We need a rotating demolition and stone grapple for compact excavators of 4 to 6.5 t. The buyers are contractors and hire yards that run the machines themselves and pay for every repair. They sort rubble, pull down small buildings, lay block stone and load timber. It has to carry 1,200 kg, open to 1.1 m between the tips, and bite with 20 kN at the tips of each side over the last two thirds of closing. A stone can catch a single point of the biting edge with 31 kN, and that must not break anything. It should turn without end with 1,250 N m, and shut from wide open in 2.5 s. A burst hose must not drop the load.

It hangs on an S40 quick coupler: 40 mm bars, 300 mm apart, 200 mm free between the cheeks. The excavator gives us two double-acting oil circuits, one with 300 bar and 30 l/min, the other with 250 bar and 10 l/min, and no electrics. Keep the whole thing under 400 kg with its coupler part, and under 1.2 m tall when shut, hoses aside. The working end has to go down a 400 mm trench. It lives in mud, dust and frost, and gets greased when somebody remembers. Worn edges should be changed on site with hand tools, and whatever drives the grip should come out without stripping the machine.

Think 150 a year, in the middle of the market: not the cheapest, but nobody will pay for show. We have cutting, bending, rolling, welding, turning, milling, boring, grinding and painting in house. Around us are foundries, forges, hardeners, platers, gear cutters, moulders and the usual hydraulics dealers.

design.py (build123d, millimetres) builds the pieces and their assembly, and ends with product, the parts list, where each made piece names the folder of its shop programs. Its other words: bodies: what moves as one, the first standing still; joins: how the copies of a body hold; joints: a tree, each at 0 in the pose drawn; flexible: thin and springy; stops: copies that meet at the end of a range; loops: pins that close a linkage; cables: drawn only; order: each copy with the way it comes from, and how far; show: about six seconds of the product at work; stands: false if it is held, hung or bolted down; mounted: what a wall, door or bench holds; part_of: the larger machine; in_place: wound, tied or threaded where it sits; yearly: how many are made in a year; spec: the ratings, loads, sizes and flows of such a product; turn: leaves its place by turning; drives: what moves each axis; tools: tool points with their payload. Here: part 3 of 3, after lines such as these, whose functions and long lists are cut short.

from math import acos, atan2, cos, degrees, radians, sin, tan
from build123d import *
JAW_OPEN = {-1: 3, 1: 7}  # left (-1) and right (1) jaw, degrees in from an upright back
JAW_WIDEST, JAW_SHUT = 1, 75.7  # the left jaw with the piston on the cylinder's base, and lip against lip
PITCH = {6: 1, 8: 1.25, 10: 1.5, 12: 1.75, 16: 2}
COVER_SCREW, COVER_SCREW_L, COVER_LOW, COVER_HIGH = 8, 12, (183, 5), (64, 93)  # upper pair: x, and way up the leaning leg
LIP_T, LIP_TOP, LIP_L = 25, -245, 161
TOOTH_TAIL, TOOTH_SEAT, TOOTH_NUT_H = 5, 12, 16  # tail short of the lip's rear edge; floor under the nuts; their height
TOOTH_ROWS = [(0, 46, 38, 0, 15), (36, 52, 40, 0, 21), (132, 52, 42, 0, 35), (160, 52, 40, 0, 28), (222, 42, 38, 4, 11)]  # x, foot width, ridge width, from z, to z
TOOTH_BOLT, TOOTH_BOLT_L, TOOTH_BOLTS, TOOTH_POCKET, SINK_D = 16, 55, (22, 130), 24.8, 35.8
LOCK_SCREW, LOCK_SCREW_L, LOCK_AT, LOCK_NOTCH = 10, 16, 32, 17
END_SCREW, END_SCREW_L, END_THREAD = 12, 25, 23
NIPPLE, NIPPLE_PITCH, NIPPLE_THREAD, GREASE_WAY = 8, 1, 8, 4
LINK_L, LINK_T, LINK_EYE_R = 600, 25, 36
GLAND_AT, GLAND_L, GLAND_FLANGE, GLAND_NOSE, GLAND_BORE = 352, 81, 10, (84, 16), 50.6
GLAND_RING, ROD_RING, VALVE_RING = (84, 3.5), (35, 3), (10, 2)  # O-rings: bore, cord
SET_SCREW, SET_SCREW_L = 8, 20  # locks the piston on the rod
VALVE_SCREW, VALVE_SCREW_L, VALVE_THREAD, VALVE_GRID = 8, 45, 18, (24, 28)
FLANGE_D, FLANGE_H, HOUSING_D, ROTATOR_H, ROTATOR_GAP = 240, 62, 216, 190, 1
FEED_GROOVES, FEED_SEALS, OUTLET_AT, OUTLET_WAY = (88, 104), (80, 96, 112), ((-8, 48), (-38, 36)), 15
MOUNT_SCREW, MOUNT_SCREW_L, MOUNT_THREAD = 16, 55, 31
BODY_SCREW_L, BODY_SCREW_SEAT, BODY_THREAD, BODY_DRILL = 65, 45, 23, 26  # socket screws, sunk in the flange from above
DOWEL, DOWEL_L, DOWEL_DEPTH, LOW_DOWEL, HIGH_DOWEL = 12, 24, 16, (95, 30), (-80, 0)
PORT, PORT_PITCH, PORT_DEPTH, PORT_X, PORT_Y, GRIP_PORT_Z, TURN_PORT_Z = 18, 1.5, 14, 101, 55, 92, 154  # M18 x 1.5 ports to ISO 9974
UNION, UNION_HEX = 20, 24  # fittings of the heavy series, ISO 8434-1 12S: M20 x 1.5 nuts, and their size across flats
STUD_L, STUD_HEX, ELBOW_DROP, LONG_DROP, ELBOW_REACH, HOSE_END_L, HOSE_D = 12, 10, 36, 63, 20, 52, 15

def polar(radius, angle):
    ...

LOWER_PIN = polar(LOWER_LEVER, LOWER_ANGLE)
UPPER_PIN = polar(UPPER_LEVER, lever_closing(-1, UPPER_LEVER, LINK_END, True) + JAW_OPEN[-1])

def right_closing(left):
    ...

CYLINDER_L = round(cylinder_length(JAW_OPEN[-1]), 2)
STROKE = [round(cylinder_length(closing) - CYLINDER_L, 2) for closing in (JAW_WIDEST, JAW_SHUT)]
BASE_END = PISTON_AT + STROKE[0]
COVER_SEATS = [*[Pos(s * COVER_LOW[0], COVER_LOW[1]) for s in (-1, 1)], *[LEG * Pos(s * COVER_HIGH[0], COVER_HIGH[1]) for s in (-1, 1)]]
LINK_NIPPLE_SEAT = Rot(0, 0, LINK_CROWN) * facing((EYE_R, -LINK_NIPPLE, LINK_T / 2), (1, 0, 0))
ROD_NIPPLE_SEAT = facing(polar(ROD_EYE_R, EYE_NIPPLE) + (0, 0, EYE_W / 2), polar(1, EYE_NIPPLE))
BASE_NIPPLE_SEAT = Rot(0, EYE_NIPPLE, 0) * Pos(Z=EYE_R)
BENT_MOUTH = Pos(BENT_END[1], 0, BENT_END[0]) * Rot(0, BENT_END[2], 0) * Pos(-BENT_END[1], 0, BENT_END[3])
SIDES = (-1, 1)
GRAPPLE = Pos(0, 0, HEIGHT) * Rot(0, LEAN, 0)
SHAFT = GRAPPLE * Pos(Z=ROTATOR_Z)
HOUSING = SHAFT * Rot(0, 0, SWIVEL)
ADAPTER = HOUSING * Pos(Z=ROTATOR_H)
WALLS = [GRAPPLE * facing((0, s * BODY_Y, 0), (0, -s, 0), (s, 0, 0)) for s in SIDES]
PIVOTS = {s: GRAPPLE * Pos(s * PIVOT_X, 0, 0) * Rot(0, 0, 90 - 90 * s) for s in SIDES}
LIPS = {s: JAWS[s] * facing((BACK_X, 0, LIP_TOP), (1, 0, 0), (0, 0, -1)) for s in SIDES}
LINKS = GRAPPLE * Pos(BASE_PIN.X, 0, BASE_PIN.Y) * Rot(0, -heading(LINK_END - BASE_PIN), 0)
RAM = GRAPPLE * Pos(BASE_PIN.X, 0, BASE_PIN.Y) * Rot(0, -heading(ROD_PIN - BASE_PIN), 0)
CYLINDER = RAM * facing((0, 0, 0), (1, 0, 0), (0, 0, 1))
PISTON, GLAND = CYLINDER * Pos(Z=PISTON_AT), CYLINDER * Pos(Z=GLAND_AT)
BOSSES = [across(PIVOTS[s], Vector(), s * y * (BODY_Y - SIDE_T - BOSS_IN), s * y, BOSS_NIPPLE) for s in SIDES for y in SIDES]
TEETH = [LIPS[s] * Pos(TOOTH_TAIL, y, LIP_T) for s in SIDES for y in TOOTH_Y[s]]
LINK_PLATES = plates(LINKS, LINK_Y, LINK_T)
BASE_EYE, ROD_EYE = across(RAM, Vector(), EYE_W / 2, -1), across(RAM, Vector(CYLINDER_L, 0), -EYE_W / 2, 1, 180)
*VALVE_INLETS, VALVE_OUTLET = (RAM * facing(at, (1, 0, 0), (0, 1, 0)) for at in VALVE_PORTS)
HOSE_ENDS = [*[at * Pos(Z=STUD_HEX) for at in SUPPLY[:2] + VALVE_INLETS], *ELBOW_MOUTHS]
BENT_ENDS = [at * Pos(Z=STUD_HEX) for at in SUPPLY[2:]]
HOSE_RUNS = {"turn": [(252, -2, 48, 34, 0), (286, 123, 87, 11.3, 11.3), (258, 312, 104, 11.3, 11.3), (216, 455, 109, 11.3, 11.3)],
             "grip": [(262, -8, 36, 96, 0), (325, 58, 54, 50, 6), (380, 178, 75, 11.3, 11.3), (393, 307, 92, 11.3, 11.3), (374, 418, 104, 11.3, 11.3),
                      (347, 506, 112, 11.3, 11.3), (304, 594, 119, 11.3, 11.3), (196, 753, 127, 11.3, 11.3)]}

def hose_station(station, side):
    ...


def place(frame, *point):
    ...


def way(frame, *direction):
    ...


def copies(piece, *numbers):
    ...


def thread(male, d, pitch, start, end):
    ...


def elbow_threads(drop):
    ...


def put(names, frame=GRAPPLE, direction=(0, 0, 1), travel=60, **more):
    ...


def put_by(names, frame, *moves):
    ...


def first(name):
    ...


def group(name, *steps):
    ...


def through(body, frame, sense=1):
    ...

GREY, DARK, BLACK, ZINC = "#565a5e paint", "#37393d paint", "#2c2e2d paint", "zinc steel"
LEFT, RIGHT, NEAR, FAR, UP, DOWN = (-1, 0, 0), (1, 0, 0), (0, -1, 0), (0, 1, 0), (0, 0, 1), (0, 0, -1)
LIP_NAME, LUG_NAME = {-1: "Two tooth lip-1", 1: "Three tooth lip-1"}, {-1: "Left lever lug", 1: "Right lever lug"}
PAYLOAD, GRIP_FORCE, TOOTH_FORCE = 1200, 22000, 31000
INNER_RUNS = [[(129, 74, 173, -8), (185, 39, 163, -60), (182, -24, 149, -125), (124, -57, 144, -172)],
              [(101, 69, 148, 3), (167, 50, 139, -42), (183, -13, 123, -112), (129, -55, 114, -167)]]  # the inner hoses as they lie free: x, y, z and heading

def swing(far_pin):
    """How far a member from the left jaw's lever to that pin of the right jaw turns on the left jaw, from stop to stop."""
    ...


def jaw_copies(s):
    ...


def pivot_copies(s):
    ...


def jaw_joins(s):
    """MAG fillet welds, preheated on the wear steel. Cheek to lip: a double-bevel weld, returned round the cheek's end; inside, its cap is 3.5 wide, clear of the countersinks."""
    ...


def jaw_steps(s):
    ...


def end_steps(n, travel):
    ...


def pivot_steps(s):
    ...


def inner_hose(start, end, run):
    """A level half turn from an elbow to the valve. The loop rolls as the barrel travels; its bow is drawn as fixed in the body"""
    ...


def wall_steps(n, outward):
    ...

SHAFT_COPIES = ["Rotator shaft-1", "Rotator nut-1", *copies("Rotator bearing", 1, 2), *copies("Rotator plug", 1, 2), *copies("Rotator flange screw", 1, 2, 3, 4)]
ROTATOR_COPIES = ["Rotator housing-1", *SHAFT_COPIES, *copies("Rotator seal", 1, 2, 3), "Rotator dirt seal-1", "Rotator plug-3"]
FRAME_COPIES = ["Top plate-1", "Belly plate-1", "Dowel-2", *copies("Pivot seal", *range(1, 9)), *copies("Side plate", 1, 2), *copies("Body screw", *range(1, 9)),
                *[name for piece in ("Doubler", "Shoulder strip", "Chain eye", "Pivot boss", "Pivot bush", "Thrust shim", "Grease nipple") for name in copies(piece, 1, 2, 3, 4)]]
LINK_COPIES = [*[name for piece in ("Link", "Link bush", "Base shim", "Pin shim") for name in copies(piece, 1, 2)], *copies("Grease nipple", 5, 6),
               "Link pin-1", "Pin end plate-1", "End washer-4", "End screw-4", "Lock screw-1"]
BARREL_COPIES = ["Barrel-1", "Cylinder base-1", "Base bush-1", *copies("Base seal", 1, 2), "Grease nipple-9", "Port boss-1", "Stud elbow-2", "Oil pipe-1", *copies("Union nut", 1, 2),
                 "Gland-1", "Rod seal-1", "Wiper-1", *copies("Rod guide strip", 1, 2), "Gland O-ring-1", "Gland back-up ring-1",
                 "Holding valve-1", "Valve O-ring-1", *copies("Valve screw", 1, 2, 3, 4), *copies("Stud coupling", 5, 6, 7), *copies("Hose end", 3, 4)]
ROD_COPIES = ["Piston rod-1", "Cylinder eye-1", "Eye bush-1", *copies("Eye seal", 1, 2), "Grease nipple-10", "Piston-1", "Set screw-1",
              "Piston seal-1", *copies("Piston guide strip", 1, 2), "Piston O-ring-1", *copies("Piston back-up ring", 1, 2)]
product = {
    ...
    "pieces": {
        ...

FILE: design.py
        "Wiper": {"bought": "wiper seal 50 x 58 x 5/8, ISO 6195 A", "material": "TPU", "finish": "blue plastic", "grams": 4},
        "Pivot seal": {"bought": "dirt seal for pins, 50 x 60 x 4, turned to size", "material": "TPU", "finish": "blue plastic", "grams": 4},
        "Eye seal": {"bought": "dirt seal for pins, 45 x 55 x 4, turned to size", "material": "TPU", "finish": "blue plastic", "grams": 3},
        "Base seal": {"bought": "dirt seal for pins, 55 x 65 x 4, turned to size", "material": "TPU", "finish": "blue plastic", "grams": 4},
        "Piston guide strip": {"bought": "guide strip 12 x 1.5 for bore 90, split", "material": "PTFE", "finish": "brown plastic", "grams": 14, "flexible": True},
        "Rod guide strip": {"bought": "guide strip 12 x 1.5 for rod 50, split", "material": "PTFE", "finish": "brown plastic", "grams": 8, "flexible": True},
        # O-rings are 90 Shore A
        "Piston O-ring": {"bought": "ORING {}x{}".format(*ROD_RING), "material": "rubber NBR"},
        "Gland O-ring": {"bought": "ORING {}x{}".format(*GLAND_RING), "material": "rubber NBR"},
        "Valve O-ring": {"bought": "ORING {}x{}".format(*VALVE_RING), "material": "rubber NBR"},
        "Piston back-up ring": {"bought": "back-up ring ISO 3601-4, split, 35.2 x 40 x 1.4", "material": "PTFE", "finish": "white plastic", "grams": 1, "flexible": True},
        "Gland back-up ring": {"bought": "back-up ring ISO 3601-4, split, 84.4 x 90 x 1.4", "material": "PTFE", "finish": "white plastic", "grams": 2, "flexible": True},
        "Stud coupling": {"bought": "stud coupling ISO 8434-1 12S M18x1.5", "material": "steel", "finish": ZINC, "grams": 70,
                          "threads": [thread(True, PORT, PORT_PITCH, (0, 0, 0), (0, 0, -STUD_L)), thread(True, UNION, PORT_PITCH, (0, 0, STUD_HEX), (0, 0, STUD_HEX + STUD_L))]},
        "Stud elbow": {"bought": "adjustable stud elbow ISO 8434-1 12S M18x1.5", "material": "steel", "finish": ZINC, "grams": 150, "threads": elbow_threads(ELBOW_DROP)},
        "Long elbow": {"bought": "adjustable stud elbow, long, 12S M18x1.5", "material": "steel", "finish": ZINC, "grams": 195, "threads": elbow_threads(LONG_DROP)},
        "Union nut": {"bought": "union nut with cutting ring ISO 8434-1 12S", "material": "steel", "finish": ZINC, "grams": 30, "threads": [thread(False, UNION, PORT_PITCH, (0, 0, 1), (0, 0, STUD_L))]},
        "Hose end": {"bought": "crimped hose end DKOS 12S, straight, DN8", "material": "steel", "finish": ZINC, "grams": 85, "threads": [thread(False, UNION, PORT_PITCH, (0, 0, 1), (0, 0, STUD_L))]},
        "Bent hose end": {"bought": "crimped hose end DKOS 12S, 45 degrees, DN8", "material": "steel", "finish": ZINC, "grams": 110, "threads": [thread(False, UNION, PORT_PITCH, (0, 0, 1), (0, 0, STUD_L))]},
        "Cable tie": {"bought": "cable tie 7.6 x 200", "material": "PA6", "finish": "black plastic", "grams": 2},
        "Grease nipple": {"bought": "grease nipple DIN 71412 A M8x1", "material": "steel", "finish": ZINC, "grams": 4, "threads": [thread(True, NIPPLE, NIPPLE_PITCH, (0, 0, 0), (0, 0, -5.5))]},
        "Cover screw": {"bought": f"serrated flange screw DIN 6921 M{COVER_SCREW}x{COVER_SCREW_L} A2", "material": "stainless steel 304", "finish": "stainless steel", "grams": 15,
                        "threads": [thread(True, COVER_SCREW, PITCH[COVER_SCREW], (0, 0, 0), (0, 0, -COVER_SCREW_L))]},
        "Rotator washer": {"bought": "wedge-lock washer pair DIN 25201 for M16", "material": "steel", "finish": ZINC, "grams": 7},
        "End washer": {"bought": "wedge-lock washer pair DIN 25201 for M12", "material": "steel", "finish": ZINC, "grams": 3},
        # Headed steel screws are grade 10.9; body, lock, valve and set screws, and the gland, go in with thread lock
        "Adapter screw": {"bought": f"ISO4017 M{MOUNT_SCREW}x{MOUNT_SCREW_L}", "finish": ZINC},
        "Body screw": {"bought": f"ISO4762 M{MOUNT_SCREW}x{BODY_SCREW_L}", "finish": ZINC},
        "End screw": {"bought": f"ISO4017 M{END_SCREW}x{END_SCREW_L}", "finish": ZINC},
        "Lock screw": {"bought": f"ISO4762 M{LOCK_SCREW}x{LOCK_SCREW_L}"},
        "Valve screw": {"bought": f"ISO4762 M{VALVE_SCREW}x{VALVE_SCREW_L}", "finish": ZINC},
        "Set screw": {"bought": f"ISO4026 M{SET_SCREW}x{SET_SCREW_L}"},
        "Tooth bolt": {"bought": f"countersunk socket screw ISO 10642 M{TOOTH_BOLT} x {TOOTH_BOLT_L}, 10.9", "material": "steel", "finish": ZINC, "grams": 105,
                       "threads": [thread(True, TOOTH_BOLT, PITCH[TOOTH_BOLT], (0, 0, -TOOTH_BOLT), (0, 0, -TOOTH_BOLT_L))]},
        "Tooth nut": {"bought": f"all-metal lock nut ISO 7042 M{TOOTH_BOLT}, class 10", "material": "steel", "finish": ZINC, "grams": 38,
                      "threads": [thread(False, TOOTH_BOLT, PITCH[TOOTH_BOLT], (0, 0, 0), (0, 0, TOOTH_NUT_H))]},
        "Dowel": {"bought": f"ISO2338 {DOWEL}x{DOWEL_L}"},
    },
    "bodies": {
        "adapter": ["Adapter base-1", "Rotator housing-1"],
        "body": [*FRAME_COPIES, *SHAFT_COPIES, *copies("Cover", 1, 2), *copies("Cover screw", *range(1, 9)), "Stud elbow-1", "Long elbow-1", *copies("Hose end", 5, 6)],
        "left jaw": [*jaw_copies(-1), *pivot_copies(-1), "Base pin-1", "Base flag-1", "Pivot end plate-3", "End washer-3", "End screw-3"],
        "right jaw": [*jaw_copies(1), *pivot_copies(1), "Rod pin-1", "Pin end plate-2", "End washer-5", "End screw-5", "Lock screw-2"],
        "links": LINK_COPIES,
        "barrel": BARREL_COPIES,
        "rod": ROD_COPIES,
    },
    "joins": [  # MAG fillets, but filled bevels at the doublers' holes and from cheeks to lips, and full-penetration welds of barrel to base and rod to eye; the beads are left undrawn
        *[[cheek, other, "weld"] for cheek in copies("Adapter cheek", 1, 2) for other in ("Adapter base-1", *copies("Coupler bar", 1, 2))],
        ["Dowel-1", "Adapter base-1", "press"], ["Dowel-2", "Top plate-1", "press"],  # a light m6 drive in H7, shut in by the rotator
        *[[wall, other, "weld"] for n, wall in enumerate(copies("Side plate", 1, 2), 1)
          for other in ("Top plate-1", "Belly plate-1", *copies("Doubler", n, n + 2), *copies("Pivot boss", n, n + 2), *copies("Shoulder strip", n, n + 2))],
        *[[strip, "Top plate-1", "weld"] for strip in copies("Shoulder strip", 1, 2, 3, 4)],  # filled from above and below, and ground smooth at both edges
        *[[eye, "Top plate-1", "weld"] for eye in copies("Chain eye", 1, 2, 3, 4)],  # bevelled from both faces and welded through
        *[[f"Pivot seal-{n + k}", f"Pivot boss-{n}", "press"] for n in (1, 2, 3, 4) for k in (0, 4)],
        *[[f"Pivot boss-{n}", f"Doubler-{n}", "weld"] for n in (1, 2, 3, 4)], *[[f"Pivot bush-{n}", f"Pivot boss-{n}", "press"] for n in (1, 2, 3, 4)],
        *jaw_joins(-1), *jaw_joins(1), ["Flag peg-1", "Left lever lug-1", "weld"], ["Base flag-1", "Base pin-1", "weld"],
        *[[f"Lug bush-{n}", f"Right lever lug-{n}", "press"] for n in (1, 2)], *[[f"Link bush-{n}", f"Link-{n}", "press"] for n in (1, 2)],
        ["Port boss-1", "Barrel-1", "weld"], ["Cylinder base-1", "Barrel-1", "weld"], ["Cylinder eye-1", "Piston rod-1", "weld"],
        ["Base bush-1", "Cylinder base-1", "press"], ["Eye bush-1", "Cylinder eye-1", "press"],
        *[[f"Base seal-{n}", "Cylinder base-1", "press"] for n in (1, 2)], *[[f"Eye seal-{n}", "Cylinder eye-1", "press"] for n in (1, 2)],
    ],
    "joints": [
        {"name": "turn", "type": "hinge", "on": "adapter", "moves": "body", "at": place(SHAFT, 0, 0, FLANGE_H), "axis": way(GRAPPLE, *UP)},
        {"name": "left jaw", "type": "hinge", "on": "body", "moves": "left jaw", "at": place(PIVOTS[-1]), "axis": way(GRAPPLE, *NEAR),
         "range": [JAW_WIDEST - JAW_OPEN[-1], JAW_SHUT - JAW_OPEN[-1]]},
        {"name": "right jaw", "type": "hinge", "on": "body", "moves": "right jaw", "at": place(PIVOTS[1]), "axis": way(GRAPPLE, *FAR),
         "range": [right_closing(closing) - JAW_OPEN[1] for closing in (JAW_WIDEST, JAW_SHUT)]},
        {"name": "link swing", "type": "hinge", "on": "left jaw", "moves": "links", "at": place(LINKS), "axis": way(GRAPPLE, *FAR), "range": swing(LOWER_PIN)},
        {"name": "barrel swing", "type": "hinge", "on": "left jaw", "moves": "barrel", "at": place(RAM), "axis": way(GRAPPLE, *FAR), "range": swing(UPPER_PIN)},
        {"name": "grip", "type": "slide", "on": "barrel", "moves": "rod", "at": place(GLAND), "axis": way(RAM, *RIGHT), "range": STROKE},
    ],
    "loops": [
        {"between": ["links", "right jaw"], "at": place(LINKS, LINK_L, 0, 0), "axis": way(GRAPPLE, *FAR)},
        {"between": ["rod", "right jaw"], "at": place(RAM, CYLINDER_L, 0, 0), "axis": way(GRAPPLE, *FAR)},
    ],
    "stops": [
        {"joint": "grip", "at": STROKE[0], "between": ["Piston-1", "Cylinder base-1"]},
        {"joint": "grip", "at": STROKE[1], "between": list(LIP_NAME.values())},
    ],
    # Neither drive has a friction brake: trapped oil holds it up to its relief valves. At 300 bar and 30 l/min the cylinder
    # shuts with 191 kN at 79 mm/s, and opens with 132 kN at 114 mm/s; the shutting figures are listed
    "drives": [
        {"joint": "turn", "by": ["Rotator housing-1", "Rotator shaft-1"], "rated": 1250, "peak": 1250, "speed": 198, "brake": True},
        {"joint": "grip", "by": ["Barrel-1", "Piston rod-1"], "rated": 190000, "peak": 190000, "speed": 79, "brake": True},
    ],
    "tools": [{"on": LIP_NAME[s], "at": place(LIPS[s], LIP_L, 0, 0), "payload_kg": PAYLOAD / 2} for s in SIDES],  # one load of 1,200 kg lies on both jaws
    # Hoses are compact two-wire DN8 for 350 bar, and bend to a radius of 55. The four supply hoses run on up the excavator's stick, and are drawn cut off
    # The inner hoses, 410 and 430 long, lie one above the other; from open to shut they keep a radius of 58 or more.
    # Supply: oil only, from the excavator's two double-acting auxiliary circuits; the cab's safety lever stops both.
    # Turn, 250 bar, 10 l/min: hoses 1 and 2 from the excavator's stick, upper ports, vane motor.
    # Grip, 300 bar, 30 l/min: hoses 3 and 4 from the stick, lower ports, rotary union, elbows, hoses 5 and 6, holding valve, base port and pipe, cylinder.
    "cables": [
        *[{"d": HOSE_D, "finish": "black rubber", "through": [through("adapter", start), *[through("adapter", hose_station(at, s)) for at in run]]}
          for start, run, s in zip([*[at * Pos(Z=HOSE_END_L) for at in HOSE_ENDS[:2]], *[at * BENT_MOUTH for at in BENT_ENDS]], [HOSE_RUNS["turn"]] * 2 + [HOSE_RUNS["grip"]] * 2, SIDES * 2)],
        *[{"d": HOSE_D, "finish": "black rubber", "through": inner_hose(start * Pos(Z=HOSE_END_L), end * Pos(Z=HOSE_END_L), run)}
          for start, end, run in zip(HOSE_ENDS[4:], HOSE_ENDS[3:1:-1], INNER_RUNS)],
    ],
    # The cylinder is finished and tested on the bench. With the link pin drawn, each jaw in turn swings in to JAW_SERVICE, where its upper pin is reached: both jaws stay on.
    "order": [
        wall_steps(1, NEAR), wall_steps(2, FAR),
        group("body", first("Belly plate-1"), put("@wall 1"), put("@wall 2"), put("Top plate-1"),
              put(copies("Shoulder strip", 1, 2), direction=LEFT, travel=40), put(copies("Shoulder strip", 3, 4), direction=RIGHT, travel=40),
              put(copies("Chain eye", 1, 3), direction=NEAR), put(copies("Chain eye", 2, 4), direction=FAR),
              put(copies("Pivot bush", 1, 3), direction=NEAR), put(copies("Pivot bush", 2, 4), direction=FAR),
              put(copies("Pivot seal", 1, 3, 6, 8), direction=FAR), put(copies("Pivot seal", 2, 4, 5, 7), direction=NEAR),
              put(copies("Grease nipple", 1, 2), BOSSES[0], RIGHT, 40), put(copies("Grease nipple", 3, 4), BOSSES[2], RIGHT, 40), put("Dowel-2", travel=30)),
        *jaw_steps(-1), *jaw_steps(1),
        group("gland", first("Gland-1"), {"put": copies("Rod guide strip", 1, 2), "in_place": "wound"}, put("Rod seal-1", GLAND), put("Wiper-1", GLAND, travel=30),
              put("Gland O-ring-1", GLAND, DOWN, 40), {"put": ["Gland back-up ring-1"], "in_place": "wound"}),

        group("rod", first("Piston rod-1"), put("Cylinder eye-1", RAM, RIGHT, 30), put("Eye bush-1", direction=NEAR, travel=80), put("Eye seal-1", direction=NEAR), put("Eye seal-2", direction=FAR), put("Grease nipple-10", ROD_EYE * ROD_NIPPLE_SEAT, travel=30),
              put("@gland", PISTON, DOWN, 360), put("Piston O-ring-1", PISTON, DOWN, 80), {"put": copies("Piston back-up ring", 1, 2), "in_place": "wound"},
              put("Piston-1", PISTON, DOWN, 90), put("Set screw-1", PISTON, RIGHT, 40), put("Piston seal-1", PISTON, DOWN, 70), {"put": copies("Piston guide strip", 1, 2), "in_place": "wound"}),
        group("valve", first("Holding valve-1"), put("Valve O-ring-1", RAM, DOWN, 20), put(copies("Stud coupling", 5, 6, 7), RAM, RIGHT, 30),
              put(["Union nut-1", *copies("Hose end", 3, 4)], RAM, RIGHT, 30), put("Oil pipe-1", RAM, RIGHT, 30), put("Union nut-2", RAM, RIGHT, 30)),
        group("cylinder", first("Barrel-1"), put("Port boss-1", RAM, travel=30), put("Cylinder base-1", CYLINDER, DOWN, 30),  # the barrel is honed between these two welds
              put("Base bush-1", direction=NEAR, travel=80), put("Base seal-1", direction=FAR), put("Base seal-2", direction=NEAR), put("Grease nipple-9", CYLINDER * BASE_NIPPLE_SEAT, travel=30), put("@rod", CYLINDER, travel=340),
              put("Stud elbow-2", RAM, travel=30), put_by("@valve", RAM, (-14, 0, 0), (0, 0, 60)), put(copies("Valve screw", 1, 2, 3, 4), RAM)),
        group("pinned jaw", first("@jaw 2"), put("@cylinder", RAM, LEFT, 120), put("Rod pin-1", direction=NEAR, travel=230), put("Lock screw-2", direction=NEAR, travel=120),
              put("Pin end plate-2", direction=FAR, travel=110), *end_steps(5, 120)),
        *[group(f"link {n}", first(f"Link-{n}"), put(f"Link bush-{n}", direction=NEAR, travel=40), put(f"Grease nipple-{4 + n}", at * LINK_NIPPLE_SEAT, travel=30)) for n, at in enumerate(LINK_PLATES, 1)],
        group("base pin", first("Base pin-1"), put("Base flag-1", direction=NEAR, travel=30)),
        group("rotator", {"put": ROTATOR_COPIES}, put("Stud elbow-1", direction=DOWN, travel=30), put("Long elbow-1", direction=DOWN, travel=30)),  # the elbows are locked on the bench
        group("adapter", first("Adapter base-1"), put(copies("Adapter cheek", 1, 2)), put(copies("Coupler bar", 1, 2), ADAPTER, NEAR, 260), put("Dowel-1", direction=DOWN, travel=30)),
        first("@body"), *[put(f"@link {n}", direction=RIGHT, travel=700) for n in (1, 2)], put("@pinned jaw", RAM, RIGHT, 700), *pivot_steps(1),
        put(copies("Base shim", 1, 2), direction=LEFT, travel=200), put("@jaw 1", direction=LEFT, travel=220), *pivot_steps(-1),
        put("@base pin", direction=NEAR, travel=260),  # pin and end screw go in with the left jaw swung in to JAW_SERVICE, and the right one half shut
        *[put_by(name, GRAPPLE, (-120, 0, 160)) for name in ("Pivot end plate-3", "End washer-3")], put("End screw-3", direction=FAR, travel=90),
        put(copies("Pin shim", 1, 2), direction=DOWN, travel=90), put("Lock screw-1", direction=NEAR, travel=90),
        put("Link pin-1", direction=NEAR, travel=260), put("Pin end plate-1", direction=FAR, travel=80), *end_steps(4, 90),
        put("@rotator", travel=120), put(copies("Body screw", *range(1, 9)), travel=220),  # the housing is turned to bring a groove over each screw
        *[put_by(f"Hose end-{n}", GRAPPLE, polar(STUD_L, OUTLET_WAY), (300, y, 0)) for n, y in ((5, -60), (6, 0))],  # between the shoulder strips
        put("@adapter"), put(copies("Rotator washer", *range(1, 9)), travel=200), put(copies("Adapter screw", *range(1, 9)), travel=200),
        put(copies("Stud coupling", 1, 2, 3, 4), HOUSING, RIGHT, 40), put([*copies("Hose end", 1, 2), *copies("Bent hose end", 1, 2)], HOUSING, RIGHT, 40),
        {"put": copies("Cable tie", 1, 2, 3), "in_place": "tied"},
        put("Cover-1", direction=NEAR), put("Cover-2", direction=FAR),
        *[put(copies("Cover screw", n, n + 1), wall * seat, DOWN, 40) for n, (wall, seat) in zip((1, 3, 5, 7), [(wall, seat) for wall in WALLS for seat in COVER_SEATS[::2]])],
    ],
    "show": [
        {"move": {"grip": STROKE[1]}, "seconds": 2.2}, {"move": {"turn": 180}, "seconds": 1.4}, {"move": {"grip": 0}, "seconds": 1.6}, {"move": {"turn": 0}, "seconds": 1.3},
    ],
    "spec": {
        "grams": 340000,
        "work": [{"drive": "grip", "by": "fluid", "out": "left jaw", "travel": JAW_SHUT - JAW_WIDEST, "newtons": 20000 * 590, "rated": 190000}],  # 20 kN at each tip, from 20 degrees of closing on, with greased pins only
        "loads": [{"in": "Barrel-1", "bar": 300},  # which gives each jaw 14 kN at its tips wide open, 20 kN at 20 degrees and 24 kN from 45 degrees on
                  *[{"on": LIP_NAME[s], "newtons": GRIP_FORCE, "way": way(LIPS[s], *UP), "at": place(LIPS[s], LIP_L, 0, 0)} for s in SIDES],
                  {"on": "Tooth-4", "newtons": TOOTH_FORCE, "way": way(TEETH[3], *UP), "at": place(TEETH[3], TOOTH_ROWS[-1][0], 0, TOOTH_ROWS[-1][3])}],  # a stone on the middle tooth
        "flows": [{"of": "hydraulic oil", "bar": 300, "bore": 6, "in": place(VALVE_INLETS[k], 0, 0, STUD_HEX + HOSE_END_L - 4), "out": place(CYLINDER, 36, 0, z)}
                  for k, z in ((0, BASE_END + 1), (1, GLAND_AT - 20))],
    },
}
